Hi, we need a wafer transfer robot for the people who build process tools. It stands in the clean room between the pods and the tool's gate and moves 300 mm wafers. Their tools sit idle while a one-armed robot takes the finished wafer away first, so ours should be a dual-arm SCARA: two folding arms on a body that lifts and turns. We expect about 300 a year. It's a premium product; a dropped wafer costs the customer more than a better part does.

What it has to do: put a wafer's centre at least 550 mm from the turning axis, moving straight in, with either arm. Stations lie round 300° and over a 240 mm band of height. With the arms drawn in, it must turn inside a 340 mm radius. Lowered, it can be 750 mm high; the body can be 300 mm wide and 330 mm deep, with its sockets but without the cables. Two people must be able to lift it, so 40 kg at most. Each wrist should carry 2.5 kg, because some customers fit their own hands. We want 200 wafer exchanges an hour, repeating within 0.2 mm in reach and height and 1 mm sideways. Air at the wafers has to stay ISO class 3, in rooms at 15 to 40 °C. If power or the host's vacuum fails, nothing may sink and no wafer may come loose. Hold a wafer (128 g) with at least five times its weight.

What it meets: the tool frame has four M8 bolts on a 213 mm square. Pod slots are 10 mm apart, the shelf tips 250 mm apart, and there's 3.5 mm for anything that goes under a wafer. The host gives vacuum at -80 kPa through a 6 mm tube. Our existing controller stands apart; its cables end in a 15-way power plug (6.35 mm pitch), a 6-way 24 V plug (4.2 mm) and an 80-way half-pitch signal plug.

---

## What the wafer and the room ask for

A wafer weighs 1.26 N, so it hardly loads the arms. The hands, the arms' own mass and fast turning do. I size each wrist for 3 kg, of which 0.5 kg may lie on the blade.

- **Lift:** carriage, column, arms and payloads come to about 27 kg, or 265 N.
- **Tilt:** with both arms out, 2.5 kg hangs at each wrist and 0.5 kg at each wafer's centre: 2 × 9.81 × (2.5 × 0.328 + 0.5 × 0.622) = 22 N m. With the links I reckon 40 N m.
- **Clean air:** every drive must lie below the wafers, and air must be drawn down past them.

## Choices that shape the robot

| Question | Chosen | Rejected, and why |
|---|---|---|
| Driving elbow and wrist | One motor per arm in the body, with belts in the links | A motor and reducer at each joint: 0.48 + 0.70 kg more at each elbow, and power cables through every joint |
| Where the blades lie | Both on the body's centreline, 20 mm apart in height | Each blade over its own shoulder, 49 mm off the axis: at 550 mm the wafer enters a radial station 5° askew |
| Lift | Ball screw, 5 mm lead | Toothed belt on a 30-tooth pulley: 265 N × 14.3 mm = 3.8 N m, so a 0.64 N m motor also needs a gearbox |
| Lines across the turning joint | Flat ribbon wound like a clock spring | Slip ring with rotary vacuum seals: contacts and seals that wear |

## An arm that runs straight on one motor

Both links are 170 mm between centres. An 80-tooth pulley stands still at the shoulder and drives 40 teeth on the elbow spindle. A 36-tooth pulley fixed to the lower link drives 72 at the wrist. The elbow therefore turns twice as far as the shoulder and the wrist once, so the blade keeps its heading.

The lower link swings from -40° to 75°. The wrist runs from 2 × 170 × sin(-40°) = -219 mm to 328 mm. The wafer's centre is 294 mm further on, so it reaches 622 mm.

The reach reducer is rated at 5.4 N m, which pulls 5.4 / 0.0382 = 141 N in the lower belt. At the 18 N m peak it is 471 N. Braking the turn hard with 3 kg out may bring 920 N, an estimate still to be tested. A 9 mm AT3 belt is allowed 530 N, so the lower links get 16 mm belts, allowed 1,000 N. The upper links keep 9 mm.

## Two hands that pass each other

The lower hand stands on a 16 mm riser. The upper hand is a C: a bar under the lower wafer, a spacer beside it and a plate above it. The spacer's inner face is 156 mm from the centreline, which leaves 6 mm beside a 150 mm radius wafer. The lower wrist clears the bar by 3 mm and the upper wrist by 8.5 mm.

The blade is 2 mm alumina with pads 0.5 mm proud. Alumina is about five times as stiff as aluminium at equal thickness. Two slots of 27 × 3 mm have 158 mm² together, and 158 × 0.08 = 12.6 N.

Latching valves keep the grip without power. A check valve keeps it for a while when the host's vacuum stops.

## Lifting and turning inside a 258 mm body

Two size 15 rails, 112 mm apart, lie on an extruded backbone. The 200 W motor drives the screw 1:1. Holding 265 N takes 265 × 0.005 / 2π = 0.21 N m before friction, and 3,000 rpm gives 250 mm/s.

The turn has a 2:1 belt and a 50:1 hollow strain wave reducer. A stop pin swings a dog against urethane blocks. Pin and dog's finger are each 8 mm wide and meet at a radius of 53 mm, 171° to either side of the middle. That lies just outside the 340° in use.

The loom rises through an 18 mm tube that stands still in the reducer's bore. The ribbon leaves the tube's hub and winds in an acetal pan that turns with the column.

The upper cover slides 5 mm outside the lower one. Sinking at full speed it displaces π × 0.1275² × 0.25 × 3,600 = 46 m³/h. A fan draws air in at the gaps and blows it through a duct under the base to the rear edge. I estimate 70 m³/h.

## Making 300 a year

| Pieces | Material | Process, and what it asks |
|---|---|---|
| Base, carriage, top plate, links, wrists | Aluminium 6061-T6 | Milled from two sides, anodised; no moulds to pay off |
| Backbone | Aluminium 6063-T6 | Extruded; rail seats, ends, holes and a notch for the screw's lower end are machined |
| Column | Aluminium A356 | Sand-cast round a core, 5 mm walls; turned at both ends |
| Pulleys | Aluminium 6061-T6 | Turned; teeth milled, or hobbed for the wide belts |
| Covers, link lids and floors | Aluminium 5052-H32 | Laser-cut; the covers are rolled and brushed |
| Connector box, bent brackets, seam bars | Stainless 304 | Laser-cut and bent; the box is welded |
| Spindles, motor posts, levelling screws | Stainless 303 | Turned |
| Wrap hub and pan, shoulder liners | Acetal | Turned |
| Blades | Alumina | Pressed, machined green, fired; seats and pads ground |
| Arm bumpers | Urethane | Water-jet cut from sheet |

Motors, reducers, rails, ball screw, crossed-roller bearings, belts, valves, vacuum switches, fan and connectors are bought.

## Building it from the base up

1. Backbone with rails and ball screw goes on the base, then lift motor, fan and carriage.
2. The turn drive, connector box, posts, top ring and column follow. The ribbon is wound in through the column's open mouth, and the lower covers close.
3. The top plate comes down with both arm drives built on it, then the upper covers.
4. Each belt is laid slack on its fixed pulley and the link lowered over it. Pins of 3 mm hold the joints while the belts are set. Floors and lids close the links.
5. Hands and blades go on last and are levelled.

## Check against the brief

| Target | Verdict |
|---|---|
| Wafer centre at 550 mm | Met: 622 mm, both arms |
| 300° of stations | Met: 340° |
| 240 mm band of height | Met: 300 mm of lift; both blades share 280 mm, less 6 mm to pick up |
| Turns inside 340 mm | Met: 304 mm, at the corner of the upper hand |
| 750 mm high | Met: 660.5 mm with the feet fully out, which leaves 89 mm for the ball screw's brake |
| 300 × 330 mm body | Met: 263 × 294 mm over screws and switch covers |
| 40 kg | Met: 34 kg |
| 2.5 kg per wrist | To be tested: sized for 3 kg, with at most 0.5 kg of it on the blade, but the belt load under hard braking is only an estimate |
| 3.5 mm under a wafer | Met in thickness: 2.5 mm over the pads; the blade is 100 mm wide between the shelves. Sag and tilt with the arm out must fit in the 1 mm left, and are still to be worked out |
| Five times a wafer's weight | Met: ten times |
| Nothing sinks or comes loose | Not shown for power, not yet met for vacuum. Without power the valves keep the grip, but the lift brake's torque against the load's 0.21 N m, and the sink before it closes, must be worked out. After a loss of vacuum the grip lasts only until the blade leaks down; that time is to be tested. When a blade that holds a wafer falls to -60 kPa, where 158 × 0.06 = 9.5 N is 7.5 times the weight, its switch makes the controller bring all axes to rest. They must stand before the blade falls to -40 kPa, where 158 × 0.04 = 6.3 N is five times the weight; the wafer then lies still on level pads |
| M8 square, vacuum tube, three plugs | Met: 9 mm holes on 213 mm; 6 mm push-in; 15 ways at 6.35 mm, 6 at 4.2 mm, 80 at 1.27 mm |
| 200 exchanges an hour, repeatability | To be tested. I expect ±0.05° in turn, which is 0.54 mm at 622 mm |
| ISO class 3, 15 to 40 °C | To be tested |
| Premium cost | Not costed |

Weak spots, all still open:

- The lift brake sits in the motor, so it acts through the lift belt. That belt must be inspected. If it breaks, 27 kg can come down on someone's hands, so before release a spring-applied brake must act on the ball screw itself, and be closed before anyone reaches in. That need is missed: neither end of the screw has room for one, so the body must grow taller. Still to be worked out are a brake that catches the falling 27 kg and doesn't only hold their 0.21 N m, its place on the screw, and the new height. The model still has the shorter body, without this brake.
- The turn and the arms have no brakes; only their servos hold them. Without power they can coast, so how they are stopped, with the wafer still gripped, must be settled before release.
- At 920 N the lower arm belt has little in hand, so that load must be measured before release.
- The tips of the seam bars' screws pass the lower cover by only 1.4 mm, and the covers overlap by just 8 mm at the top stop. Limits for the covers' roundness and run-out must be set so that nothing rubs.
- With the feet set to 1 mm the fan's flow falls to about 50 m³/h, barely above what the cover displaces. Since that flow is an estimate, it must be measured with the feet at 1 mm.

design.py (build123d, millimetres) builds the pieces and their assembly, and ends with product, the parts list, where each made piece names the folder of its shop programs. Its other words: bodies: what moves as one, the first standing still; joins: how the copies of a body hold; joints: a tree, each at 0 in the pose drawn; stops: copies that meet at the end of a range; couples: gears, screws, belts and cables; cables: drawn only; order: each copy with the way it comes from, and how far; show: about six seconds of the product at work; stands: false if it is held, hung or bolted down; mounted: what a wall, door or bench holds; bends: pressed aside as the other moves; carries: the load of its use; yearly: how many are made in a year; spec: the ratings, loads, sizes and flows of such a product; turn: leaves its place by turning; drives: what moves each axis; tools: tool points with their payload. Part 1 of 6:

FILE: design.py
"""Dual-arm SCARA robot for 300 mm wafers: lift, turn and two straight-line reaches, with vacuum blades."""

import math

from build123d import *


UP, DOWN, FRONT, BACK, LEFT, RIGHT = (0, 0, 1), (0, 0, -1), (0, -1, 0), (0, 1, 0), (-1, 0, 0), (1, 0, 0)
STANDING, HANGING = (Align.CENTER, Align.CENTER, Align.MIN), (Align.CENTER, Align.CENTER, Align.MAX)
SIDES = (-1, 1)


def swung(x, y, angle):
    c, s = math.cos(math.radians(angle)), math.sin(math.radians(angle))
    return x * c - y * s, x * s + y * c


def bolt_circle(d, count, start=0):
    return [swung(d / 2, 0, start + 360 * k / count) for k in range(count)]


def both_sides(*points):
    return [(s * x, y) for s in SIDES for x, y in points]


def corners(x, y):
    return both_sides((x, -y), (x, y))


def level(points, z):
    return [(x, y, z) for x, y in points]


def upright(points, y):
    return [(x, y, z) for x, z in points]


# ---- Screws: by thread size
PITCH = {2.5: 0.45, 3: 0.5, 4: 0.7, 5: 0.8, 6: 1}
CLEAR = {2.5: 2.9, 3: 3.4, 4: 4.5, 5: 5.5, 6: 6.6}
HEAD = {2.5: 4.5, 3: 5.5, 4: 7, 5: 8.5, 6: 10}
COUNTERBORE = {2.5: 5, 3: 6, 4: 8, 5: 10, 6: 11}
KEY = {2.5: 2, 3: 2.5, 4: 3, 5: 4, 6: 5}
SUNK = 0.4  # a cap head lies this far under the face
COUNTERSINK = 2.24  # ISO 10642 head, in thread diameters
WASHERS = {3: (7, 3.2, 0.5), 4: (9, 4.3, 0.8), 5: (10, 5.3, 1)}  # ISO 7089
WASHER_T = WASHERS[4][2]
STARS = {3: (6, 0.4, 9), 4: (8, 0.5, 11), 5: (10, 0.6, 11)}  # serrated washers DIN 6798 A, at each joint that carries the earth: diameter, thickness, teeth
STAR_T, STAR_BORE = STARS[4][1], {3: 6.5, 5: 11}
LOCK_NUTS = {4: (7, 3.2, 5), 5: (8, 4.7, 6.2)}  # with nylon insert: across the flats, and the heights of the hexagon and of the whole
EDGE, BURR = 0.5, 0.2  # broken edges and lead-ins; the same on short spigots
PRESS, SLIP = 0.02, 0.02  # on the diameter: a dowel's tight hole; a pilot's play
TENSION = 3  # length over which a motor is shifted to tension its belt

LIFT, OVERTRAVEL = 300, 3
TURN_RANGE, TURN_HOME, TURN_POSE = 340, -90, -121.5  # heading of the blades from +x
REACH_RANGE = (-40, 75)  # angle of a lower link from square to the blades' heading
WRIST_LOAD, BLADE_LOAD = 3, 0.5  # kg on each wrist, and the share of it that may lie on the blade
VACUUM = -0.8  # bar, from the host
REACH_POSE = {-1: 20.5, 1: -35.5}  # left arm (lower blade), right arm (upper blade)

# ---- Base
BASE_W, BASE_T, BASE_CORNER = 250, 20, 18.5
FOOT_PITCH, FOOT_BORE = 213, 9  # takes four M8 hold-down bolts of the host
FOOT_THREAD, FOOT_LEAD, FOOT_HEX, FOOT_HEAD, FOOT_NUT, FOOT_SHANK = 14, 1, 17, 9, 8, 34  # M14 x 1
FOOT_PROUD = 5  # under the base; each corner can be set from 1 to 6
FOOT_RELIEF = (12.4, 2)  # at the thread's end
FEET = corners(FOOT_PITCH / 2, FOOT_PITCH / 2)
FAN_AT, FAN_W, FAN_T, FAN_BORE, FAN_HUB, FAN_FLANGE, FAN_PITCH = (34, 2), 80, 25, 76.5, 38, 4, 71.5
FAN_HOLES = corners(FAN_PITCH / 2, FAN_PITCH / 2)
GUARD_T, GUARD_RINGS, GUARD_EYE = 1.5, (24, 37, 50, 63, 76), 8
LUG_T, LUG_L, LUG_BARREL, EARTHED = 0.8, 12, 3.6, ("connector", "lift motor", "turn motor", "right motor", "left motor")
BASE_STUDS = [(58 + 6 * k, -70 if k % 2 else -48) for k in range(len(EARTHED))]  # each of these earth cores has a screw of its own
ONWARD_STUD = (81, -12)  # for the core to the carriage
VENT_W, VENT_PITCH, VENT_LENGTHS = 9, 11, (32, 60, 73, 76, 73, 60, 32)
VENTS = [(FAN_AT[0], FAN_AT[1] + (k - len(VENT_LENGTHS) // 2) * VENT_PITCH) for k in range(len(VENT_LENGTHS))]
# The fan blows through a duct in the base's underside to the rear edge: 70 m3/h as drawn and 50 on a stand of 1 mm, where the sinking cover displaces 46
DUCT_H, DUCT_R, DUCT_FORK, DUCT_CORNER, DUCT_MOUTHS = 14, 40, (50, 84), 9, ((-23, 23), (63, 91))

# ---- Covers
LOWER_R, LOWER_FLAT, LOWER_T, LOWER_TOP, FLAT_BEND = 122.5, 120, 2, 484, 20
WINDOW_W, WINDOW_TOP = 148, 164.5
WINDOW_ANGLE = math.degrees(math.asin(WINDOW_W / 2 / LOWER_R))
LOWER_SCREW_Z = (42, 250, 458)
UPPER_R, UPPER_T, UPPER_FOOT = 129, 1.5, 173
UPPER_SCREW_Z = (193, 342.5, 492)
SEAM_GAP, SEAM_SCREW = 0.4, 5  # the screws stand this far to each side of a seam
SEAM_ANGLE = math.degrees(math.asin(SEAM_SCREW / UPPER_R))
SEAM_BAR_W, SEAM_BAR_T, SEAM_HEAD_IN, SEAM_BAR_FOOT = 16, 3, 110, 178
SEAM_BAR_FACE = math.sqrt((UPPER_R - UPPER_T) ** 2 - (SEAM_BAR_W / 2) ** 2)  # both its edges bear on the cover
SEAM_HEAD_SCREWS = [(116, s * SEAM_SCREW) for s in SIDES]

# ---- Fixed frame
FRAME_TOP, RING_T, RING_IN, RING_CHORD = 472, 8, 101, 85
FRAME_H = FRAME_TOP - BASE_T
POST_W, POST_T = 40, 10
POST_X = LOWER_FLAT - LOWER_T - POST_T / 2
POST_BOLT = 12
SEAT_Y, BACKBONE_R, BACKBONE_W = 86, 118, 140  # the rails' seat, and the round back
CHANNEL = [(23, SEAT_Y), (23, 104), (14, 113.5)]  # half of the room for the ball nut
NOTCH_W, NOTCH_TOP, NOTCH_CORNER = 47, 84, 6.5  # room for the screw's support and pulley
NOTCH_PLAY = 0.1  # at each side of the bearing block, which the ball nut lines up, run down low, before the block's screws are tightened
RIB_W, RIB_H = 6, 3  # the rails' reference edges
BACKBONE_BOLTS = both_sides((31, 93), (33, 106), (55, 94))
BACKBONE_TOP_BOLTS = both_sides((31, 105), (45, 96))
BACKBONE_DOWELS, RING_DOWELS, DOWEL_IN = both_sides((44, 100)), both_sides((64, 92)), 8
RING_BOLTS = BACKBONE_TOP_BOLTS + corners(POST_X, POST_BOLT)

# ---- Lift: size 15 profile rails and a 12 x 5 ball screw on an FK10 support
RAIL_X, RAIL_FOOT, RAIL_L, RAIL_W, RAIL_WAIST, RAIL_SINK = 56, 31, 440, 15, 11, 5.3
RAIL_HOLES = [10 + 60 * k for k in range(8)]
RAIL_SCREWS = both_sides(*[(RAIL_X, RAIL_FOOT + s) for s in RAIL_HOLES])
BLOCK_H, BLOCK_W, BLOCK_L, BLOCK_STEEL, BLOCK_GAP, BLOCK_HOLES, BLOCK_THREAD = 28, 34, 61.4, 39.4, 4.3, corners(13, 13), 5
BLOCKS = both_sides((RAIL_X, 69), (RAIL_X, 133))
BLOCK_SCREWS = [(x + a, z + b) for x, z in BLOCKS for a, b in BLOCK_HOLES]
SCREW_Y, SCREW_Z, SCREW_D, SCREW_LEAD = 97, 80, 12, 5
SCREW_L = FRAME_TOP - SCREW_Z
JOURNAL_D, JOURNAL_L, JOURNAL_THREAD, SCREW_END_D, SCREW_END_L, SCREW_FLAT = 10, 36, 16, 8, 23, 3.5
SCREW_KEY, SCREW_KEY_L, SCREW_KEY_SUNK = 3, 16, 1.8  # form A; the stock pulleys' keyway, as on the small motors' 8 mm shafts
BELT_DIP = (30, 1.5)  # in the base, so that the belt passes under the screw's end
NUT_Z, NUT_D, NUT_L, NUT_FLANGE, NUT_FLATS, NUT_FLANGE_T = 133, 24, 40, 40, 30, 10
NUT_HOLES = [swung(16, 0, a) for a in (0, 45, 135, 180, 225, 315)]
SUPPORT_W, SUPPORT_D, SUPPORT_PILOT, SUPPORT_SEAT, SUPPORT_T, SUPPORT_L, SUPPORT_RACE, SUPPORT_HOLES = 42, 52, 34, 19, 10, 31, 17, bolt_circle(42, 4, 45)
LOCK_NUT_W, LOCK_NUT_D, LOCK_NUT_T = 16, 19, JOURNAL_L - SUPPORT_L
TOP_BEARING_D, TOP_BEARING_W, TOP_BEARING_RACE, TOP_JOURNAL = 19, 6, 11.5, 8.005  # 698, on a k5 journal
TOP_SEAT, TOP_FLOAT = TOP_BEARING_D + SLIP / 2, 0.5  # H7: the outer ring slides as the frame warms
CIRCLIP_GROOVE, CIRCLIP_SLOT, CIRCLIP_T, CIRCLIP_BACK, CIRCLIP_LUG, CIRCLIP_GAP, CIRCLIP_EYE = 7.6, 0.9, 0.8, 1.5, (2.4, 3.2), 1.8, 1.2  # DIN 471, 8 x 0.8
NIPPLE_AT, NIPPLE_THREAD, GREASE_HOLE = (0, -NUT_FLATS / 2, -NUT_FLANGE_T / 2), 5.5, 11  # the port in the nut's flange
EXTENSION = (8, 48, NIPPLE_THREAD)  # brings that port through the carriage plate: hexagon, length, stud
NIPPLE_HEXAGON, NIPPLE_LEAN, NIPPLE_NECK = (9, 8), 45, (4.5, 5)  # DIN 71412 B; it looks to the carriage's free, left side
NIPPLE_HEAD = [(0, 0), (3, 0), (2.45, 1.4), (2.45, 2.8), (3.25, 3.8), (3.25, 4.9), (1.6, 7.5), (0, 7.5)]
EAR_W, EAR_T, EAR_BOLT, BEARING_BLOCK_H = 74, 10, 30, 16
BRACKET_H = 20
BRACKET_SCREWS = both_sides((10, NUT_Z + BRACKET_H / 2), (28, NUT_Z + BRACKET_H / 2))
BRACKET_DOWELS = both_sides((19, NUT_Z + BRACKET_H / 2))
BUMPER_D, BUMPER_L, BUMPER_X, BUMPER_STUD = 15, 20, 96, 8  # a pair takes the 2.6 J of full speed in 2.8 mm, with 1.9 kN; the carriage has room for 4 mm
LIFT_MOTOR_ANGLE, LIFT_BELT_Z = 243, 30
MOUNT_W, MOUNT_H, MOUNT_CORNER, MOUNT_BORE, MOUNT_TUNNEL = 62, 33, 3, 34, (38, 25)
MOUNT_FOOT, MOUNT_FOOT_T, MOUNT_BOLTS = 11, 8, [(x, s * 36.5) for x in (-22, 11) for s in SIDES]
CHAIN_X, CHAIN_Z, CHAIN_R, CHAIN_LINK, CHAIN_LINKS, CHAIN_BACKED = 83.5, 110, 38, 26, 6, 3
CHAIN_OUT, CHAIN_IN, CHAIN_HOLE, CHAIN_PIN = (19, 41), (15, 30), 10.5, 8.4
CHAIN_END_T, CHAIN_PLAY = 2.5, 0.4  # the bracket of its moving end
CHAIN_SCREWS = [(CHAIN_X + s * CHAIN_HOLE, CHAIN_Z - CHAIN_LINK / 2) for s in SIDES]
ANGLE_T, ANGLE_FOOT, ANGLE_BOLT, ANGLE_CORNER = 3, 24, 17, 3  # the bent brackets
CHAIN_FLAG, CHAIN_LEG, CHAIN_ARCH, CHAIN_FOOT_PITCH = -18, (4, 22), 38, 12  # the chain's bracket stands on one leg, and the loom passes beside it

# ---- Carriage and column
CARRIAGE_T, CARRIAGE_W, CARRIAGE_SPAN, PLATFORM_Z, PLATFORM_T = 12, 150, 206, 194, 12
CARRIAGE_FOOT, CARRIAGE_SHOULDER = BASE_T + BUMPER_L + OVERTRAVEL, FRAME_TOP - BUMPER_L - OVERTRAVEL - LIFT  # the edges that meet the bumpers
CARRIAGE_BACK = SEAT_Y - BLOCK_H
CARRIAGE_FRONT = CARRIAGE_BACK - CARRIAGE_T
LIFT_BUMPERS = both_sides((BUMPER_X, CARRIAGE_FRONT + CARRIAGE_T / 2))
CHAIN_Y = CARRIAGE_FRONT - CHAIN_END_T - CHAIN_PLAY - 2 * CHAIN_R - CHAIN_OUT[0]
CHAIN_BOLTS = [(CHAIN_X + sum(CHAIN_LEG) / 2, CHAIN_Y + ANGLE_BOLT + on) for on in (0, CHAIN_FOOT_PITCH)]
GUSSET_T, GUSSET_L, GUSSET_H, GUSSET_DROPS, GUSSET_RUNS = 8, 50, 100, (24, 84), (16, 40)
GUSSET_SCREWS = both_sides(*[(RAIL_X, PLATFORM_Z - drop) for drop in GUSSET_DROPS])
PLATFORM_EDGE_SCREWS = both_sides((22, CARRIAGE_FRONT + CARRIAGE_T / 2), (46, CARRIAGE_FRONT + CARRIAGE_T / 2))
PLATFORM_SCREWS = PLATFORM_EDGE_SCREWS + both_sides(*[(RAIL_X, CARRIAGE_FRONT - run) for run in GUSSET_RUNS])
PLATFORM_DOWELS = both_sides((34, CARRIAGE_FRONT + CARRIAGE_T / 2))
PLATFORM_R, TURN_SEAT, TURN_MOTOR_ANGLE = 60, 200, -72
TURN_POSTS = [(50, -30), (84, -30), (84, 30), (50, 30)]  # along and across the belt
CARRIAGE_STUDS = [(-6, 69), (-20, 69)]  # earth: from the base, and on to the top plate
STOP_R, STOP_PIN_D, STOP_PIN_L, STOP_ANGLE = 53, 8, 18, TURN_MOTOR_ANGLE - TURN_HOME + 180  # the pin in the turntable
STOP_AT = swung(STOP_R, 0, STOP_ANGLE)
TABLE_T, TABLE_RELIEF, TABLE_SPIGOT, FOOT_SCREWS = 12, 2, 76, bolt_circle(108, 8, STOP_ANGLE + 22.5)
COLUMN_WALL, COLUMN_FOOT_T, NECK_R, NECK_TOP, DRUM_R, DRUM_FOOT, COLUMN_FLANGE_R, COLUMN_FLANGE_T = 5, 9, 45, 311, 82, 327, 93, 9
FOOT_SEAT_R, COLUMN_MOUTH = 49.5, (156, 20)  # the foot is turned for its screws' heads, and the top for the arm reducers
COLUMN_WINDOW, COLUMN_WINDOW_Z, WINDOW_DRAFT, WINDOW_CORE = (100, 66), 428, 2, (62, 90)
MOTOR_POST_D, MOTOR_POST_L, MOTOR_POST_THREAD, MOTOR_PLATE_T = 8, 44, 10, 5

# ---- Turn stop: the pin swings a dog into one of two urethane blocks, which takes the 7.4 J of full speed in 10 mm, with 1.7 kN; x runs outward along the belt
DOG_PIVOT, DOG_TIP, DOG_NECK, DOG_FINGER, DOG_W, DOG_T, DOG_PIN, DOG_PIN_L, DOG_PLAY = 89, 49, 58, 8, 14, 12, 8, 24, 0.4
TURN_BUMPER, TURN_BUMPER_X, TURN_BUMPER_ROOM, DOG_SWING = (20, 18, DOG_T), 72, 15, 16  # its room is higher, so that it can bulge
STOP_ENDS, STOP_W, STOP_H, STOP_CORNER, STOP_CLEAR = (55, 96), 78, 19, (12, 27), PLATFORM_R + 2
STOP_SCREWS = [(x, s * 32) for x in (62, 74) for s in SIDES]

# ---- Lift limits: a flag on the carriage, and two slot sensors on the left post
SENSOR_W, SENSOR_H, SENSOR_NOSE, SENSOR_TAIL, SENSOR_SLOT, SENSOR_THROAT = 6.4, 14, 2.5, 21.5, 5, 6.5  # lengths from the beam
SENSOR_FOOT, SENSOR_FOOT_T, SENSOR_HOLES, SENSOR_SHIFT = (26, 8), 3.5, both_sides((9.5, -12)), 1.5
FLAG_T, FLAG_W, FLAG_H, FLAG_FOOT, FLAG_Z, FLAG_HOLES = 1.5, 24, 33, 38, 101, both_sides((6, 32))
BEAM_Y, TRIP, POST_FACE = 17, 0.5, POST_T / 2 - POST_X  # a cut beam stops the servo from full speed in 1.8 mm, short of the bumpers
FLAG_X = POST_FACE + (SENSOR_H + FLAG_T) / 2
FLAG_SCREWS = [(FLAG_X + y, FLAG_Z + x) for x, y in FLAG_HOLES]
BEAM_Z = {"lower limit": FLAG_Z - FLAG_W / 2 - TRIP, "upper limit": FLAG_Z + FLAG_W / 2 + LIFT + TRIP}
SENSOR_SCREWS = [(POST_FACE, BEAM_Y + y, z + x) for z in BEAM_Z.values() for x, y in SENSOR_HOLES]

# ---- Cable wrap: the loom rises through a tube that stands still on the carriage, and leaves the hub on it as a flat ribbon
# The ribbon stands on edge, like a clock spring, in an acetal pan that turns with the column. Its 1.22 m take 410 degrees between hub and wall, and bend at R40 or more.
LOOM_TUBE_D, LOOM_TUBE_WALL, LOOM_TUBE_L, LOOM_TUBE_Z, LOOM_TUBE_ROOM, LOOM_TUBE_PLAY = 18, 1, 200, 108, 22, 0.1
HOLDER_T, HOLDER_W, HOLDER_END, HOLDER_SLIT, HOLDER_FOOT, HOLDER_KNEE, HOLDER_PINCH = 12, 26, 20, 4, (6, 34), 32, 14
HOLDER_SCREWS = [(x, LOOM_TUBE_Z + HOLDER_T / 2) for x in (12, 28)]
PAN_POST, PAN_POSTS = (7, 100, 8), bolt_circle(64, 3)  # hexagon, length, stud
PAN_R, PAN_WALL, PAN_FLOOR, PAN_ROOM, PAN_LID_T, PAN_PLAY = 75.5, 2, 4, 25, 3, 0.5
REEL_R, REEL_BOSS, REEL_COLLAR, REEL_ROOM, REEL_SOCKET, REEL_FUNNEL, REEL_SCREW_L = 38, 44, 48, 36, 14, 12, 10
RIBBON_T, RIBBON_BEND, RIBBON_SLOT, RIBBON_GRIP, RIBBON_END = 4, 12, 5.6, 0.2, 45  # only its fixed ends bend so tightly, as the soft urethane tube allows; the outer one lies at that angle
RIBBON_R = PAN_R - PAN_WALL - RIBBON_T / 2
SPIRAL = (33, 47, 50, 53, 57, 61, 67, RIBBON_R)  # as drawn: the ribbon's distance from the axis at each half turn
RIBBON_RUN = math.sqrt(SPIRAL[0] * (SPIRAL[0] - 2 * RIBBON_BEND))  # straight out from the axis, before it bends into the spiral
RIBBON_TURN = math.degrees(math.atan2(RIBBON_BEND, RIBBON_RUN))  # from that run to the spiral's start
SHOE_T, SHOE_ARC, PAN_NOTCH = 6, 18, (16, 22)  # the notch's width and angle
SHOE_R = RIBBON_R + RIBBON_GRIP - (RIBBON_T + SHOE_T) / 2
SHOE_SCREWS = [swung(SHOE_R, 0, RIBBON_END - back) for back in (3, SHOE_ARC - 3)]

# ---- Acetal liners, pressed into the shoulder spindles until their barbs catch
SHOULDER_LINER = dict(d=12, bore=8.5, length=82, seat=14, catch=16.7, collar=15, collar_t=1.5)
LINER_GRIP, LINER_RELIEF, LINER_FLARE, LINER_BARB, LINER_RAMP = 0.08, 0.1, 1, 0.4, 1  # grip, relief and barb are on the diameter

# ---- Nylon P-clips: by the bundle's diameter, the band's width and thickness, the screw, its distance from the bundle, and its hole
CLIP_GAP, LOOM_D, BRANCH_D, LIMIT_D = 0.2, 15, 10, 3
CLIPS = {LOOM_D: (12, 1.4, 5, 15.5, 5.3), **{d: (10, 1.2, 4, d / 2 + 8, 4.4) for d in (BRANCH_D, 2 * LIMIT_D, LIMIT_D)}}
LOOM_OFF, LOOM_REACH = LOOM_D / 2 + CLIPS[LOOM_D][1], CLIPS[LOOM_D][3]
CHAIN_CLIP, CARRIAGE_CLIP = (95.5, 69), (54, 84.5)  # x and z of their screws
BRANCH_CLIP, PAN_CLIP = (12, -47), (0, 0)  # on the base; and on the pan's lid, on the turn axis, where the screw's tip stays clear of the lines that stand in the hub
POST_CLIPS, LIMITS_CLIP = [(POST_FACE, -4.5, z) for z in (140, 210, 300, 390)], (-42, 59)  # the limit sensors' cables: along the post, and on the valve bracket

# ---- Top plate: x is the blades' heading
TOP_Z, TOP_T, TOP_LIP, TOP_ROUND = 511, 12, 3, 2
TOP_UNDER = TOP_Z - TOP_T
SHOULDER_Y = 49
COLUMN_SCREWS = corners(65, 53) + corners(49, 68)
COLUMN_DOWELS, COLUMN_DOWEL_DEPTH, DOWEL_MOUTH, PULL_THREAD = [(s * 84, s * 21) for s in SIDES], 6, (8, 3), 6
ARM_POSTS = [(10, -8), (40, -31), (55, 44)]  # the right arm's motor plate; the left one's stand opposite
EARTH_R, EARTH_ANGLE, EARTH_PITCH, EARTH_T = 118.5, 45, 19, 6
EARTH_W, EARTH_L, EARTH_STUD = 15, 28, -5  # the lug's screw stands further in
EARTH_SCREWS = [swung(EARTH_R, s * EARTH_PITCH / 2, EARTH_ANGLE) for s in SIDES]
ARM_SEAT, ARM_MOTOR_ANGLE, SHOULDER_CLOCK = 506, -43, 70

# ---- Links: x runs from the near joint to the far one, z from the underside
LINK_L, LINK_R, LINK_H, LINK_Z, LINK_STEP = 170, 47, 34, 520.5, 42
LID_T, LID_R, LID_END, LID_PLAY = 2, 45.7, 118, 0.1
LID_SCREWS = [(-41.5, 0)] + [(x, s * 41.5) for x in (14, 95) for s in SIDES]
COLLAR_R, COLLAR_IN, COLLAR_H = 43, 40, 5.5
COLLAR_END, COLLAR_GAP, COLLAR_SCREWS = 36, (-34, 37.5), [(30, s * 41.5) for s in SIDES]  # under the link the collar is open, so that it passes over the belt
FLOOR_TONGUE, FLOOR_SCREWS = 22, [(LINK_L + 41.5, 0)] + [(x, s * 41.5) for x in (135, LINK_L) for s in SIDES]
CHAMBER_R, WEB_UNDER, WEB_TOP, TUBE_ROOM_R, TUBE_ROOM_END, TONGUE_W = 39, 20, 26.5, 37, 110, 75
TUBE_WINDOW, TUBE_WINDOW_X = (38, 6), 90
JOINT_BORE, JOINT_D, JOINT_W, JOINT_ROLLERS, JOINT_VEE, JOINT_Z, JOINT_LIP = 30, 55, 10, 42.1, 2.7, 23, 46  # crossed roller bearing
JOINT_TOP = JOINT_Z + JOINT_W
LOWER_WEB, ELBOW_Z, ELBOW_RIM, RIM_PLAY, ELBOW_RING_T, ELBOW_COLLAR = 25, 28, 61, 0.08, 10, 2  # over the lower link's wider belt, web and bearing stand higher, the bearing in a rim
ELBOW_TOP = ELBOW_Z + JOINT_W
PIPE_CHANNEL, CLIP_ROOM, CLIP_ROOM_AT, CLIP_BOSS = 5, (61, 21), (68.5, 5.5), 9  # in that web
CLAMP_RING_R, CLAMP_RING_T, CLAMP_RING_SCREWS = 39, 6, bolt_circle(68, 8)
CLAMP_RING_GAP = 0.2  # under its flange, so that it clamps the narrowest bearing too
SPINDLE_SHOULDER, ELBOW_D, ELBOW_PILOT, ELBOW_SCREWS, ELBOW_DOWELS = 37, 26, 14, bolt_circle(19.5, 6, 30), bolt_circle(20, 2)
SHOULDER_SPINDLE_D, SHOULDER_PILOT, PILOT_L, PILOT_PLAY, SHOULDER_SCREW_START = 42, 18, 3, 0.03, 22.5
RING_RELIEF = 2.5

# ---- Timing: 3 mm pins hold the lower link at 45 degrees to the blades' heading and the upper one square to it, which leaves every idler's screw free
# One pin goes through each link's web, beside the pipe, into its fixed pulley; one across the elbow pulley's neck into the spindle, until the upper link is on;
# one through the wrist's hub, until the hand is on; and one from below through the wrist pulley into the link.
TIMING_D, TIMING_R, TIMING_DEPTH, TIMING_POSE, TIMING_ASIDE, CROSS_PIN_Z = 3, 26, 4, 45, -15, 47
WEB_PIN, WRIST_PIN = swung(TIMING_R, 0, TIMING_ASIDE), swung(30, 0, 2.5)
WRIST_PIN_HOLES = [(LINK_L + x, y) for x, y in (swung(*WRIST_PIN, s * TIMING_POSE) for s in SIDES)]  # one for each arm

# ---- Reach stop: a lug of the lower link swings in the shoulder pulley's notch, between two urethane bumpers
# One takes the 2.4 J of full speed with 3 kg in 4.8 mm, or 9.5 degrees, with 1 kN. Angles count from the middle of lug and notch.
ARM_LUG, ARM_LUG_ANGLE, ARM_LUG_Z, ARM_STOP_SWING = (22, 33), 15, 10, 62  # the lug's inner and outer radius
ARM_NOTCH_R, ARM_NOTCH_W, ARM_NOTCH_ANGLE, ARM_NOTCH_Z = 27.5, 13, 110, 9
ARM_BUMPER_IN, ARM_BUMPER_T = 24, 12

# ---- Vacuum in a link: one rigid pipe comes up the near joint, another goes under the far pulley into a rotary fitting, and a straight tube joins them
TUBE_D, PIPE_D, PIPE_WALL, PIPE_BEND, PIPE_GRIP = 4, 3, 0.5, 9, 10
PIPE_HIGH, PIPE_LOW, PIPE_DROP, PIPE_ENDS, PIPE_CLIPS = WEB_TOP + CLIPS[PIPE_D][1] + PIPE_D / 2, 4.2, 106, (62, 74), (46, 91)
SOCKET_D, SOCKET_L, SOCKET_Z, SOCKET_ROOM = 8, 12, 6, 10  # the round push-in fitting in the top of the elbow spindle, at its height in the upper link

# ---- Hands: the origin is on the wrist's axis, x is the blades' heading
HUB_D, HUB_T, HUB_TOP, FITTING_Z, FITTING_L = 60, 3.5, 44.5, 35, 16.5  # heights in the upper link
FITTING_THREAD, FITTING_ROOM, PORT_L = 4.5, 15, 14  # M5 port for a push-in fitting, room for its socket, and how far its tube goes in
JOINT_PIPE = [(0, SOCKET_Z + SOCKET_L - PIPE_GRIP), (0, PIPE_HIGH), (PIPE_ENDS[0], PIPE_HIGH)]
LINK_PIPE = [(PIPE_ENDS[1], PIPE_HIGH), (PIPE_DROP, PIPE_HIGH), (PIPE_DROP, PIPE_LOW), (LINK_L, PIPE_LOW), (LINK_L, FITTING_Z - FITTING_L + PORT_L)]
HAND_SCREWS, HAND_JACKS, HAND_DOWELS = bolt_circle(29, 4, 45), bolt_circle(48, 3, 60), both_sides((14.5, 0))  # the dowels keep a blade's heading
HAND_DOWEL_OUT = 2  # so short that the jacks can tilt the hand by half a degree
NOZZLE_D, NOZZLE_BORE, NOZZLE_H, NOZZLE_GROOVE = 5.4, 5.5, 5.5, (4, 3.2, 4.5)  # its O-ring seals in the bore, wherever the jacks set the hand; the groove's diameter and ends
WRIST_R, WRIST_T, WRIST_NOSE, WRIST_OUTER, WRIST_INNER, WRIST_CORNER = 28.5, 11.5, 125, 50, 8, 2.5
RISER_H, BAR_T, BAR_END, SPACER_W, BLADE_PITCH = 16, 13, 129, 22, 20
SPACER_H, SPACER_Y = RISER_H + BLADE_PITCH - BAR_T, BAR_END - SPACER_W / 2
SPACER_SCREWS, SPACER_DOWELS, WRIST_DOWEL_IN = corners(24, 6.5), both_sides((12, 0)), 4
PASSAGE_D, PASSAGE_UNDER, SEAL_D, SEAL_DEPTH = 2, 2.5, 6.1, 0.75  # vacuum drillings and seats of O-rings 4 x 1
CORNER_INSET = WRIST_OUTER - math.sqrt(WRIST_OUTER**2 - (WRIST_OUTER - WRIST_R) ** 2)  # where a drilling enters the round corner
HUB_MOUTH, BRIDGE_MOUTH, PLUG_SUNK, PLUG_THREAD = (0, -WRIST_R), (0, CORNER_INSET - WRIST_R - SHOULDER_Y), 1.5, 6.5
SPOT_FACE_D, SPOT_FACE_DEPTH = 3, 1  # gives the drill a square start in that corner
STRIP_W, STRIP_T, GLUE_LINE, DUCT_DEPTH = 12, 0.5, 0.1, 1.4  # bonded strips close the wrists' milled vacuum ducts
BLADE_T, ROOT_T, ROOT_Z, PAD_H = 2, 3.5, 3, 0.5  # under 3.5 in the 10 mm slots of a 300 mm pod
CLAMP_T, CLAMP_PLAY, POCKET_CORNER = WRIST_T - ROOT_Z - ROOT_T, 0.2, 3.5
BLADE_HEEL, BLADE_NECK, BLADE_HIP, BLADE_TIP, ROOT_W, FORK_W, PAD_W, PAD_L = 92, 198, 267, 311.5, 46, 100, 11, 35
WAFER_X, STEP_R = 294, 151  # centre of a 300 mm wafer, and the step that clears its edge
PAD_Y = (FORK_W - PAD_W) / 2
SUCTION = (27, 3)
PORT_X = 111
BLADE_SCREWS, BLADE_SCREW_L = [(PORT_X, s * 14.5) for s in SIDES], 8
BLADE_HOLE, BLADE_NUT, BLADE_NUT_FLANGE = 4, 4.5, (6, 1)
PUSH_X, PUSH_L = 108, 5  # a set screw with a nylon tip pushes the root's ground edge against the pocket's other wall
BLADE_CHANNEL = [(PORT_X, 0), (215, 0), (274, PAD_Y), (285, PAD_Y)]
CHANNEL_W, CHANNEL_DEPTH, COVER_W, COVER_T, COVER_PAD = 3, 1.2, 7, 0.5, 11
COVER_PLAY, COVER_RUN_ON = 1, 1.5  # at each side and at the tines: room for two firings that stray by 1%

# ---- Connector box: x across, y above the base, z out of the panel
BOX_Y, BOX_W, BOX_H, BOX_T, BOX_DEPTH = -152, 142, 141, 2, 53
ROOF_R = LOWER_R - 0.5
BOX_BOLTS = both_sides((63, -119), (53, -105))
PANEL_PLAY, WING, WING_SLIT, LATCH = 0.4, 2, 0.9, (11.5, 5.5, 1.5)  # the latch's notch: its width, and how far it goes over and under the housing
SWITCHES, SWITCH_W, SWITCH_CUT, SWITCH_PROUD, SWITCH_DEEP = [(-26.5, 118.5), (24, 118.5)], 30, 31.5, 8, 17
BEZEL_W, INLET_HEX, PANEL_SCREW_L = 33, 12, 6
SHIELD_T, SHIELD_H, SHIELD_EARS, SHIELD_BEAD = 1, 10.5, (41, 20), (0.4, 12, 3)  # the switches' clear covers
DISPLAY, DISPLAY_Y, KEY_SIZE, KEYS = (24.5, 19.5), 2.7, (7, 3.8), [(x, -10.5) for x in (-8.7, 0, 8.7)]
PORTS, PORT_D = [(-58.5, 118.5 - 25 * k) for k in range(5)], 10  # the inlet takes 6 x 4 tube; four spare ports are plugged
BOARD_SCREWS = [(x, y) for x in (-39.5, 18.5) for y in (7, 95.5)]
BOARD_AT, BOARD, BOARD_CORNER, BOARD_T, STANDOFF_L = (-8.5, 51.25), (72, 97), 2, 1.6, 10
BOARD_HOLES = [(BOARD_AT[0] - x, y - BOARD_AT[1]) for x, y in BOARD_SCREWS]
HEADER_PITCH, HEADER_END, HEADER_SIDES, HEADER_H, PLUG_H = 2, 1.95, (-2.8, 1.7), 6, 8  # JST PH, top entry
HEADERS = {  # on the board's rear, seen from there: x, y, angle, ways; the valves have a fourth, empty way, so that no sensor's plug fits theirs
    "supply": (-17, 28, 90, 2), "right valve": (-17, 42, 0, 4), "right switch": (-6.5, 42, 0, 3), "left switch": (4.5, 42, 0, 3), "left valve": (15, 42, 0, 4),
    "turn encoder": (-18, -38, 90, 5), "right encoder": (-10, -38, 90, 5), "left encoder": (-2, -38, 90, 5), "fan": (6, -38, 90, 2), "lift encoder": (14, -38, 90, 5),
    "lower limit": (30, -26, 90, 3), "upper limit": (30, -15, 90, 3),
}
SIGNAL_AT, SIGNAL, SIGNAL_WAYS, HALF_PITCH, JACK_OUT = (18.5, 51.25), (11, 71.5), 80, 1.27, 8  # MDR 80; its jacks stand so far past the last contacts
SIGNAL_JACKS, SIGNAL_ON_BOARD = [(0, s * ((SIGNAL_WAYS / 2 - 1) * HALF_PITCH / 2 + JACK_OUT)) for s in SIDES], (BOARD_AT[0] - SIGNAL_AT[0], SIGNAL_AT[1] - BOARD_AT[1])
BOARD_HOLE, BOARD_LOCK = 2.7, 2.8  # for its screws, and for the locks under the connector's jacks
AUX_AT, AUX, AUX_PITCH, AUX_PROUD, AUX_DEEP = (47.5, 81), (14.5, 10), 4.2, 10, 14
POWER_AT, POWER, POWER_PITCH, POWER_PROUD, POWER_DEEP = (47, 34.5), (21.5, 34), 6.35, 4, 23
VALVE_PLATE_AT, VALVE_PLATE, VALVE_BOLT = (0, -95), (96, 66), 25
VALVE_BOLTS = both_sides((VALVE_BOLT, VALVE_PLATE_AT[1] + ANGLE_BOLT))

# ---- Vacuum manifold: x across, y up from its lower face, z out of its bracket
MANIFOLD_W, MANIFOLD_H, MANIFOLD_T, MANIFOLD_FOOT, MANIFOLD_BOLTS = 90, 32, 16, 20, both_sides((39, 26.5))
GALLERY_D, GALLERY_Z, SUPPLY_Y, OUTLET_Y, GALLERY_THREAD = 5, 7, 10, 19, 9  # the galleries' mouths are tapped M6 for plugs
VALVE_X, VALVE_BORE, FILTER_X, PORT_THREAD = 15, 1.6, 30, 5
MANIFOLD_PORTS = [(0, SUPPLY_Y)] + both_sides((VALVE_X, OUTLET_Y), (FILTER_X, OUTLET_Y))  # M5 in the top, and the gallery that each meets: inlet, switches, blades
VALVES, VALVE, VALVE_SCREWS = both_sides((VALVE_X, (SUPPLY_Y + OUTLET_Y) / 2)), (15, 28, 11), [(-5, -10), (5, 10)]
VALVE_PORTS = [(0, s * (OUTLET_Y - SUPPLY_Y) / 2) for s in SIDES]
COIL_L, COIL_LEADS, FILTER_D, FILTER_L = 24, 2.5, 10.5, 34
FITTINGS, FITTING_STUD = {4: (10, 9.8, 16.7), 6: (12, 11.8, 28)}, 4  # push-in, M5: by the tube, the hexagon, body and length; the larger is a check valve

# ---- Bought drives
SMALL_MOTOR = dict(square=40, bolts=46, screw=4, pilot=30, pilot_h=2.5, flange=5, shaft=8, shaft_l=25, key=3, length=82, encoder=36)
LIFT_MOTOR = dict(square=60, bolts=70, screw=5, pilot=50, pilot_h=3, flange=7.5, shaft=14, shaft_l=30, key=5, length=116, encoder=56)
ARM_REDUCER = dict(flange=74, flange_t=7, bolts=64, count=8, body=54, depth=26, face=19, end=32.5, bore=14, shaft=18, output=45, out_bolts=34, out_screw=3, input=27, in_bolts=20.5)
TURN_REDUCER = dict(flange=95, flange_t=8, bolts=84, count=12, body=74, depth=25.5, face=19, end=31.5, bore=21, shaft=26, output=62, out_bolts=46, out_screw=4, input=34, in_bolts=27.5)
REDUCTION, FLANGE_PLAY = 50, 1
OUTPUT_RECESS, OUTPUT_SPIGOT = 5, 0.8  # the output's recess is so much wider than the hollow shaft, and takes a spigot so high
TABLE_Z = TURN_SEAT + TURN_REDUCER["face"]
COLUMN_Z, TABLE_TOP = TABLE_Z + TABLE_T, TABLE_T + PILOT_L
PAN_Z = TABLE_Z + TABLE_TOP + PAN_POST[1] + PAN_FLOOR  # the top of its floor
REEL_FOOT = LOOM_TUBE_Z + LOOM_TUBE_L - REEL_SOCKET - PAN_Z
SHOULDER_FOOT = ARM_SEAT + ARM_REDUCER["flange_t"] - LINK_Z  # the shoulder pulley's seat, in the lower link

# ---- Belts and pulleys: AT3, 9 wide, and 16 in the lower links
BELT_PITCH, BELT_W, BELT_BACK, BELT_LAND = 3, 9, 0.6, 0.2
TOOTH_TIP, TOOTH_H, TOOTH_FLANK, TOOTH_CORNER = 1.5, 1.1, 25, 0.2  # the flanks lean so many degrees
TOOTH_LEAN = math.tan(math.radians(TOOTH_FLANK))
TOOTH_ROOT = TOOTH_TIP + 2 * TOOTH_H * TOOTH_LEAN
HALF_TOOTH = [(TOOTH_TIP / 2 - TOOTH_CORNER, TOOTH_H), (TOOTH_TIP / 2 + TOOTH_CORNER * TOOTH_LEAN, TOOTH_H - TOOTH_CORNER), (TOOTH_ROOT / 2, 0)]
BELT_TOOTH = [(-along, depth) for along, depth in HALF_TOOTH[::-1]] + HALF_TOOTH
GROOVE_D, TOOTH_ROUND = 2.04, 0.2  # a groove has the tooth's own flanks, and so no backlash; its floor is one arc for a 2 mm end mill
PULLEY_FACE, PULLEY_FLANGE, PULLEY_RECESS, PULLEY_SEAT = 9.8, 1.2, 1.5, 3.5
PULLEY_H = PULLEY_FLANGE + PULLEY_FACE
STOCK_HUB, STOCK_FLANGE, STOCK_FACE = 7.5, 1.2, 10.3
MOTOR_HUB, LIFT_MOTOR_HUB, SCREW_HUB = 16, 24, 20
STOCK_MIDDLE = STOCK_HUB + STOCK_FLANGE + STOCK_FACE / 2
SCREW_CIRCLIP = LIFT_BELT_Z - STOCK_FACE / 2 - STOCK_FLANGE - CIRCLIP_SLOT  # the groove under the lift screw's pulley
SCREW_KEY_SEAT = Location(Plane((0, SCREW_KEY_SUNK - SCREW_END_D / 2, -JOURNAL_L - 2 - SCREW_KEY_L / 2), UP, FRONT))
LARGE_TEETH, SMALL_TEETH, TURN_TEETH, MOTOR_TEETH, LIFT_TEETH = 72, 36, 48, 24, 30
ARM_BELT, WRIST_BELT, REACH_BELT, TURN_BELT, LIFT_BELT = 176, 172, 75, 84, 128  # teeth in each loop
TEETH_TOP, IDLER = 18, dict(d=35, width=10, stud=10, foot=14, screw=4, gap=2)  # in an upper link; steel cords want 30 or more on their back
IDLER_SLOTS, IDLER_TRAVEL = [(LINK_L / 2, s * 22) for s in SIDES], 6  # drawn apart, the idlers give 3 mm of slack; shifted together, they turn the far pulley
TEETH_Z, WRIST_BELT_Z = TEETH_TOP - PULLEY_FACE, TEETH_TOP - PULLEY_FACE / 2
SHOULDER_TEETH, DRIVEN_TEETH, WIDE_BELT, WIDE_FACE, WIDE_TOP = 80, 40, 16, 16.5, 24.5  # in a lower link; these pulleys are hobbed, and their flanges are pieces of their own
HOB_MODULE, HOB_FLOORS = 0.9, {SHOULDER_TEETH: 1, DRIVEN_TEETH: 1.5}  # their grooves go on under the belt's teeth, to floors so wide
WIDE_Z, ARM_BELT_Z = WIDE_TOP - WIDE_FACE, WIDE_TOP - WIDE_FACE / 2
SHOULDER_HUB, SLEEVE_GRIP = 71.5, 0.08  # under the shoulder pulley's teeth, and inside their roots; the sleeve is so much smaller
DRIVEN_SEAT, DRIVEN_SLOT, CUP_BORE, CUP_FLOOR, CUP_PLAY = (29, 10), 1.8, 26.5, 1.5, 0.1  # the driven pulley's screws can shift so far in their slots, which is more than a tooth
TENSIONER, TENSIONER_SLOT, TENSIONER_SEAT = dict(d=30, width=17, stud=15, foot=19, screw=5, gap=0.5), (98, -21.5), 28  # the belt's other strand runs straight, and keeps the timing


def pitch_r(teeth):
    return teeth * BELT_PITCH / (2 * math.pi)


def tip_r(teeth):
    return pitch_r(teeth) - BELT_LAND


def groove_r(teeth):
    """The radius on which the centres of the grooves' floors lie."""
    apex = math.sqrt(tip_r(teeth) ** 2 - (TOOTH_ROOT / 2) ** 2) - TOOTH_ROOT / 2 / TOOTH_LEAN
    return apex + GROOVE_D / 2 / math.sin(math.radians(TOOTH_FLANK))


def flange_r(teeth):
    return round(tip_r(teeth)) + 2


def loop(wheels):
    """A band anticlockwise round wheels (x, y, r; r < 0 presses on its back): for each, its heading on arrival, its wrap, and the run to the next."""
    runs = []
    for (x, y, r), (x2, y2, r2) in zip(wheels, wheels[1:] + wheels[:1]):
        apart = math.hypot(x2 - x, y2 - y)
        runs.append((math.atan2(y2 - y, x2 - x) + math.asin((r - r2) / apart), math.sqrt(apart**2 - (r - r2) ** 2)))
    return [(runs[k - 1][0], (runs[k][0] - runs[k - 1][0]) % math.copysign(math.tau, wheel[2]), runs[k][1]) for k, wheel in enumerate(wheels)]


def rim(wheel, heading, out=0, on=0):
    """The point where the band has that heading on a wheel, moved outward and onward."""
    x, y, r = wheel
    return x + (r + out) * math.sin(heading) + on * math.cos(heading), y - (r + out) * math.cos(heading) + on * math.sin(heading)


def taut(wheels_at, teeth, slack, tight):
    """The wheels at the setting, between slack and tight, at which a belt of so many teeth is taut."""
    for _ in range(40):
        middle = (slack + tight) / 2
        wheels = wheels_at(middle)
        length = sum(wheel[2] * wrap + run for wheel, (_, wrap, run) in zip(wheels, loop(wheels)))
        slack, tight = (middle, tight) if length < teeth * BELT_PITCH else (slack, middle)
    return wheels


def two_wheels(driven, driver, teeth):
    return taut(lambda c: [(0, 0, pitch_r(driven)), (c, 0, pitch_r(driver))], teeth, 40, 200)


LIFT_WHEELS = two_wheels(LIFT_TEETH, LIFT_TEETH, LIFT_BELT)
TURN_WHEELS = two_wheels(TURN_TEETH, MOTOR_TEETH, TURN_BELT)
REACH_WHEELS = two_wheels(SMALL_TEETH, MOTOR_TEETH, REACH_BELT)
IDLER_R, TENSIONER_R = IDLER["d"] / 2 + BELT_BACK, TENSIONER["d"] / 2 + BELT_BACK
ARM_WHEELS = taut(lambda y: [(0, 0, pitch_r(SHOULDER_TEETH)), (TENSIONER_SLOT[0], -y, -TENSIONER_R), (LINK_L, 0, pitch_r(DRIVEN_TEETH))], ARM_BELT, 30, 19)
WRIST_WHEELS = taut(lambda y: [(0, 0, pitch_r(LARGE_TEETH)), (LINK_L / 2, -y, -IDLER_R), (LINK_L, 0, pitch_r(SMALL_TEETH)), (LINK_L / 2, y, -IDLER_R)], WRIST_BELT, 30, 19)
IDLERS = [wheel[:2] for wheel in WRIST_WHEELS[1::2]]
TURN_MOTOR_AT = TURN_WHEELS[1][:2]
LIFT_DRIVE = Pos(0, SCREW_Y) * Rot(0, 0, LIFT_MOTOR_ANGLE)  # x runs from the ball screw to its motor
LIFT_MOUNT = LIFT_DRIVE * Pos(LIFT_WHEELS[1][0], 0)
REACH_DRIVE = Pos(0, SHOULDER_Y) * Rot(0, 0, ARM_MOTOR_ANGLE)  # x runs from the right shoulder to its motor
ARM_MOTOR_AT = tuple((REACH_DRIVE * Pos(REACH_WHEELS[1][0], 0)).position)[:2]


# ======== Features, for use inside BuildPart


def drill(d, depth, mouths, way=DOWN):
    with Locations(*[Plane(mouth, z_dir=way) for mouth in mouths]):
        Cylinder(d / 2, depth, align=STANDING, mode=Mode.SUBTRACT)


def tap(m, depth, mouths, way=DOWN):
    """A blind thread, with its core hole three pitches deeper."""
    drill(m, depth, mouths, way)
    drill(m - PITCH[m], depth + 3 * PITCH[m], mouths, way)


def counterbore(m, depth, mouths, way=DOWN):
    drill(CLEAR[m], depth, mouths, way)
    drill(COUNTERBORE[m], m + SUNK, mouths, way)


def earthed_counterbore(m, depth, mouths, way=DOWN):
    """With room for a serrated washer under the head."""
    drill(CLEAR[m], depth, mouths, way)
    drill(STAR_BORE[m], m + SUNK + STARS[m][1], mouths, way)

def countersink(m, depth, mouths, way=DOWN):
    drill(CLEAR[m], depth, mouths, way)
    with Locations(*[Plane(mouth, z_dir=way) for mouth in mouths]):
        Cone(COUNTERSINK * m / 2, m / 2, (COUNTERSINK - 1) * m / 2, align=STANDING, mode=Mode.SUBTRACT)


def bore(d, depth, mouths, way=DOWN):
    """A reamed or bored hole, with its lead-in."""
    drill(d, depth, mouths, way)
    with Locations(*[Plane(mouth, z_dir=way) for mouth in mouths]):
        Cone(d / 2 + EDGE, d / 2, EDGE, align=STANDING, mode=Mode.SUBTRACT)


def block(x, y, z, mode=Mode.ADD):
    """A box from and to, along each axis."""
    with Locations((sum(x) / 2, sum(y) / 2, sum(z) / 2)):
        Box(abs(x[1] - x[0]), abs(y[1] - y[0]), abs(z[1] - z[0]), mode=mode)


def layer(sketch, z0, z1, mode=Mode.ADD):
    extrude(Pos(0, 0, z0) * sketch, amount=z1 - z0, dir=UP, mode=mode)


def turn(*profile, mode=Mode.ADD):
    """Revolves the outline (r, z) about z."""
    revolve(Face(Wire.make_polygon([(r, 0, z) for r, z in profile])), Axis.Z, mode=mode)


def hexagon(flats, z0, z1, mode=Mode.ADD):
    with BuildSketch() as sketch:
        RegularPolygon(flats / 2, 6, major_radius=False)
    layer(sketch.sketch, z0, z1, mode)


def chamfered_hexagon(flats, z0, z1):
    """The first feature of a nut or a hexagon head."""
    hexagon(flats, z0, z1)
    r, drop = 0.48 * flats, 0.07 * flats
    turn((0, z0), (r, z0), (1.25 * r, z0 + drop), (1.25 * r, z1 - drop), (r, z1), (0, z1), mode=Mode.INTERSECT)


def rim_edges(part, *ends):
    """The outlines of the lowest (0) and highest (-1) face."""
    faces = part.faces().filter_by(Plane.XY).sort_by(Axis.Z)
    return [edge for end in ends for edge in faces[end].outer_wire().edges()]


def mouth_edges(part, z):
    """The mouths of the holes in the flat faces at that height."""
    faces = part.faces().filter_by(Plane.XY).filter_by_position(Axis.Z, z - 0.01, z + 0.01)
    return [edge for face in faces for wire in face.inner_wires() for edge in wire.edges()]


def cut_edges(part):
    """Of a sheet that is rolled about z: where its two skins meet its cut faces."""
    def is_skin(face):
        x, y, _ = face.center()
        return abs(face.normal_at().dot(Vector(x, y).normalized())) > 0.5

    cut = [edge for face in part.faces() if not is_skin(face) for edge in face.edges()]
    return [edge for face in part.faces() if is_skin(face) for edge in face.edges() if edge in cut]


def circles(part, radius):
    return [edge for edge in part.edges().filter_by(GeomType.CIRCLE) if math.isclose(edge.radius, radius)]


# ======== Sketches


def outline(*points):
    """A polygon of corners (x, y) or (x, y, radius)."""
    with BuildSketch() as sketch:
        with BuildLine():
            Polyline(*[p[:2] for p in points], close=True)
        make_face()
        for x, y, radius in [p for p in points if len(p) == 3]:
            fillet(sketch.vertices().sort_by_distance((x, y, 0))[0], radius)
    return sketch.sketch


def band(wheels, out=0):
    """What a band round the wheels encloses."""
    with BuildSketch() as sketch:
        with BuildLine():
            for wheel, (heading, wrap, run) in zip(wheels, loop(wheels)):
                ThreePointArc(*[rim(wheel, heading + wrap * share, out) for share in (0, 0.5, 1)])
                Line(rim(wheel, heading + wrap, out), rim(wheel, heading + wrap, out, run))
        make_face()
    return sketch.sketch


def rounded(size, radius, *centres):
    with BuildSketch() as sketch:
        with Locations(*centres or [(0, 0)]):
            RectangleRounded(*size, radius)
    return sketch.sketch


def slots(length, width, centres, angle=0):
    with BuildSketch() as sketch:
        with Locations(*centres):
            SlotOverall(length, width, rotation=angle)
    return sketch.sketch


def disc(r, *centres):
    with BuildSketch() as sketch:
        with Locations(*centres or [(0, 0)]):
            Circle(r)
    return sketch.sketch


def arc_slot(r, start, arc, width, centre=(0, 0)):
    with BuildSketch() as sketch:
        with BuildLine(mode=Mode.PRIVATE):
            middle = CenterArc(centre, r, start, arc)
        SlotArc(middle, width)
    return sketch.sketch


def sector(r, start, end):
    with BuildSketch() as sketch:
        with BuildLine():
            CenterArc((0, 0), r, start, end - start)
            Polyline(swung(r, 0, end), (0, 0), swung(r, 0, start))
        make_face()
    return sketch.sketch


def corners_on(sketch, r):
    return [corner for corner in sketch.vertices() if math.isclose(math.hypot(corner.X, corner.Y), r, abs_tol=1e-4) and abs(corner.Y) > EDGE]


def toothed(teeth):
    """A pulley's rim: the edges of its grooves are rounded, so that the belt's teeth roll in."""
    (x, y), (x2, y2) = [swung(along, GROOVE_D / 2, TOOTH_FLANK) for along in (0, 1)]
    with BuildSketch() as groove:
        with BuildLine():
            if teeth in HOB_FLOORS:
                floor, half = tip_r(teeth) - 2.25 * HOB_MODULE - groove_r(teeth), HOB_FLOORS[teeth] / 2
                Polyline((x, y), (floor, half), (floor, -half), (x, -y))
            else:
                ThreePointArc((x, y), (-GROOVE_D / 2, 0), (x, -y))
            Polyline((x, -y), (x2, -y2), (x2, y2), (x, y))
        make_face()
    with BuildSketch() as sketch:
        Circle(tip_r(teeth))
        with PolarLocations(groove_r(teeth), teeth):
            add(groove.sketch, mode=Mode.SUBTRACT)
        fillet([corner for corner in sketch.vertices() if math.hypot(corner.X, corner.Y) > groove_r(teeth)], TOOTH_ROUND)
    return sketch.sketch


# ======== Base and fixed frame


def duct_plan():
    """From under the fan to two mouths, between the backbone's bolts and beside them."""
    (x, y), (wide, fork), ((a, b), (c, d)), r = FAN_AT, DUCT_FORK, DUCT_MOUTHS, DUCT_CORNER
    with BuildSketch() as sketch:
        add(outline((x - DUCT_R, y), (x + DUCT_R, y), (d, wide, r), (d, BASE_W), (c, BASE_W), (c, fork, r), (b, fork, r), (b, BASE_W), (a, BASE_W), (a, wide, r)))
        with Locations(FAN_AT):
            Circle(DUCT_R)
    return sketch.sketch


def make_base_plate():
    with BuildPart() as part:
        with BuildSketch() as plan:
            Rectangle(BASE_W, BASE_W)
            chamfer(plan.vertices(), BASE_CORNER)
        extrude(amount=BASE_T)
        layer(duct_plan(), 0, DUCT_H, Mode.SUBTRACT)
        chamfer([edge for edge in part.edges().filter_by(Axis.Z).group_by(Axis.Y)[-1] if math.isclose(edge.length, DUCT_H)], EDGE)
        chamfer(part.edges().group_by(Axis.Z)[0] + rim_edges(part, -1), EDGE)
        drill(FOOT_THREAD, BASE_T, level(FEET, BASE_T))
        counterbore(6, BASE_T, level(BACKBONE_BOLTS, 0), UP)
        bore(6 - PRESS, BASE_T, level(BACKBONE_DOWELS, BASE_T))
        earthed_counterbore(5, BASE_T, level(corners(POST_X, POST_BOLT), 0), UP)
        tap(5, 12, level(LIFT_BUMPERS, BASE_T))
        drill(*BELT_DIP, [(0, SCREW_Y, BASE_T)])
        tap(4, 12, [point_in(LIFT_MOUNT, *bolt, BASE_T) for bolt in MOUNT_BOLTS])
        for centre, length in zip(VENTS, VENT_LENGTHS):  # exhaust grille
            layer(slots(length, VENT_W, [centre]), 0, BASE_T, Mode.SUBTRACT)
        chamfer(mouth_edges(part, 0) + mouth_edges(part, DUCT_H), BURR)
        tap(4, 12, level([(FAN_AT[0] + x, FAN_AT[1] + y) for x, y in FAN_HOLES] + CHAIN_BOLTS + VALVE_BOLTS + BOX_BOLTS + BASE_STUDS + [ONWARD_STUD, BRANCH_CLIP], BASE_T))
    return part.part


def make_levelling_screw():
    with BuildPart() as part:
        chamfered_hexagon(FOOT_HEX, FOOT_SHANK, FOOT_SHANK + FOOT_HEAD)
        Cylinder(FOOT_RELIEF[0] / 2, FOOT_SHANK, align=STANDING)
        Cylinder(FOOT_THREAD / 2, FOOT_SHANK - FOOT_RELIEF[1], align=STANDING)
        chamfer(rim_edges(part, 0), 0.8)
        bore(FOOT_BORE, FOOT_SHANK + FOOT_HEAD, [(0, 0, FOOT_SHANK + FOOT_HEAD)])
    return part.part


def nut(flats, thread, height):
    with BuildPart() as part:
        chamfered_hexagon(flats, 0, height)
        Hole(thread / 2)
    return part.part


def make_levelling_nut():
    return nut(FOOT_HEX, FOOT_THREAD, FOOT_NUT)


def backbone_section(stock=0):
    """The extrusion, with so much stock on the faces that are milled."""
    front, edge = SEAT_Y - stock, RAIL_X - RAIL_W / 2
    channel = [(CHANNEL[0][0], front), *CHANNEL[1:]]
    with BuildSketch() as sketch:
        Circle(BACKBONE_R)
        with Locations((0, front)):
            Rectangle(BACKBONE_W, BACKBONE_R, align=(Align.CENTER, Align.MIN), mode=Mode.INTERSECT)
        Polygon(*channel, *[(-x, y) for x, y in channel[::-1]], align=None, mode=Mode.SUBTRACT)
        fillet([corner for corner in sketch.vertices() if corner.Y > SEAT_Y + 1], 2)
        with Locations(*both_sides((edge - RIB_W / 2, front))):
            Rectangle(RIB_W + 2 * stock, RIB_H, align=(Align.CENTER, Align.MAX))
    return sketch.sketch
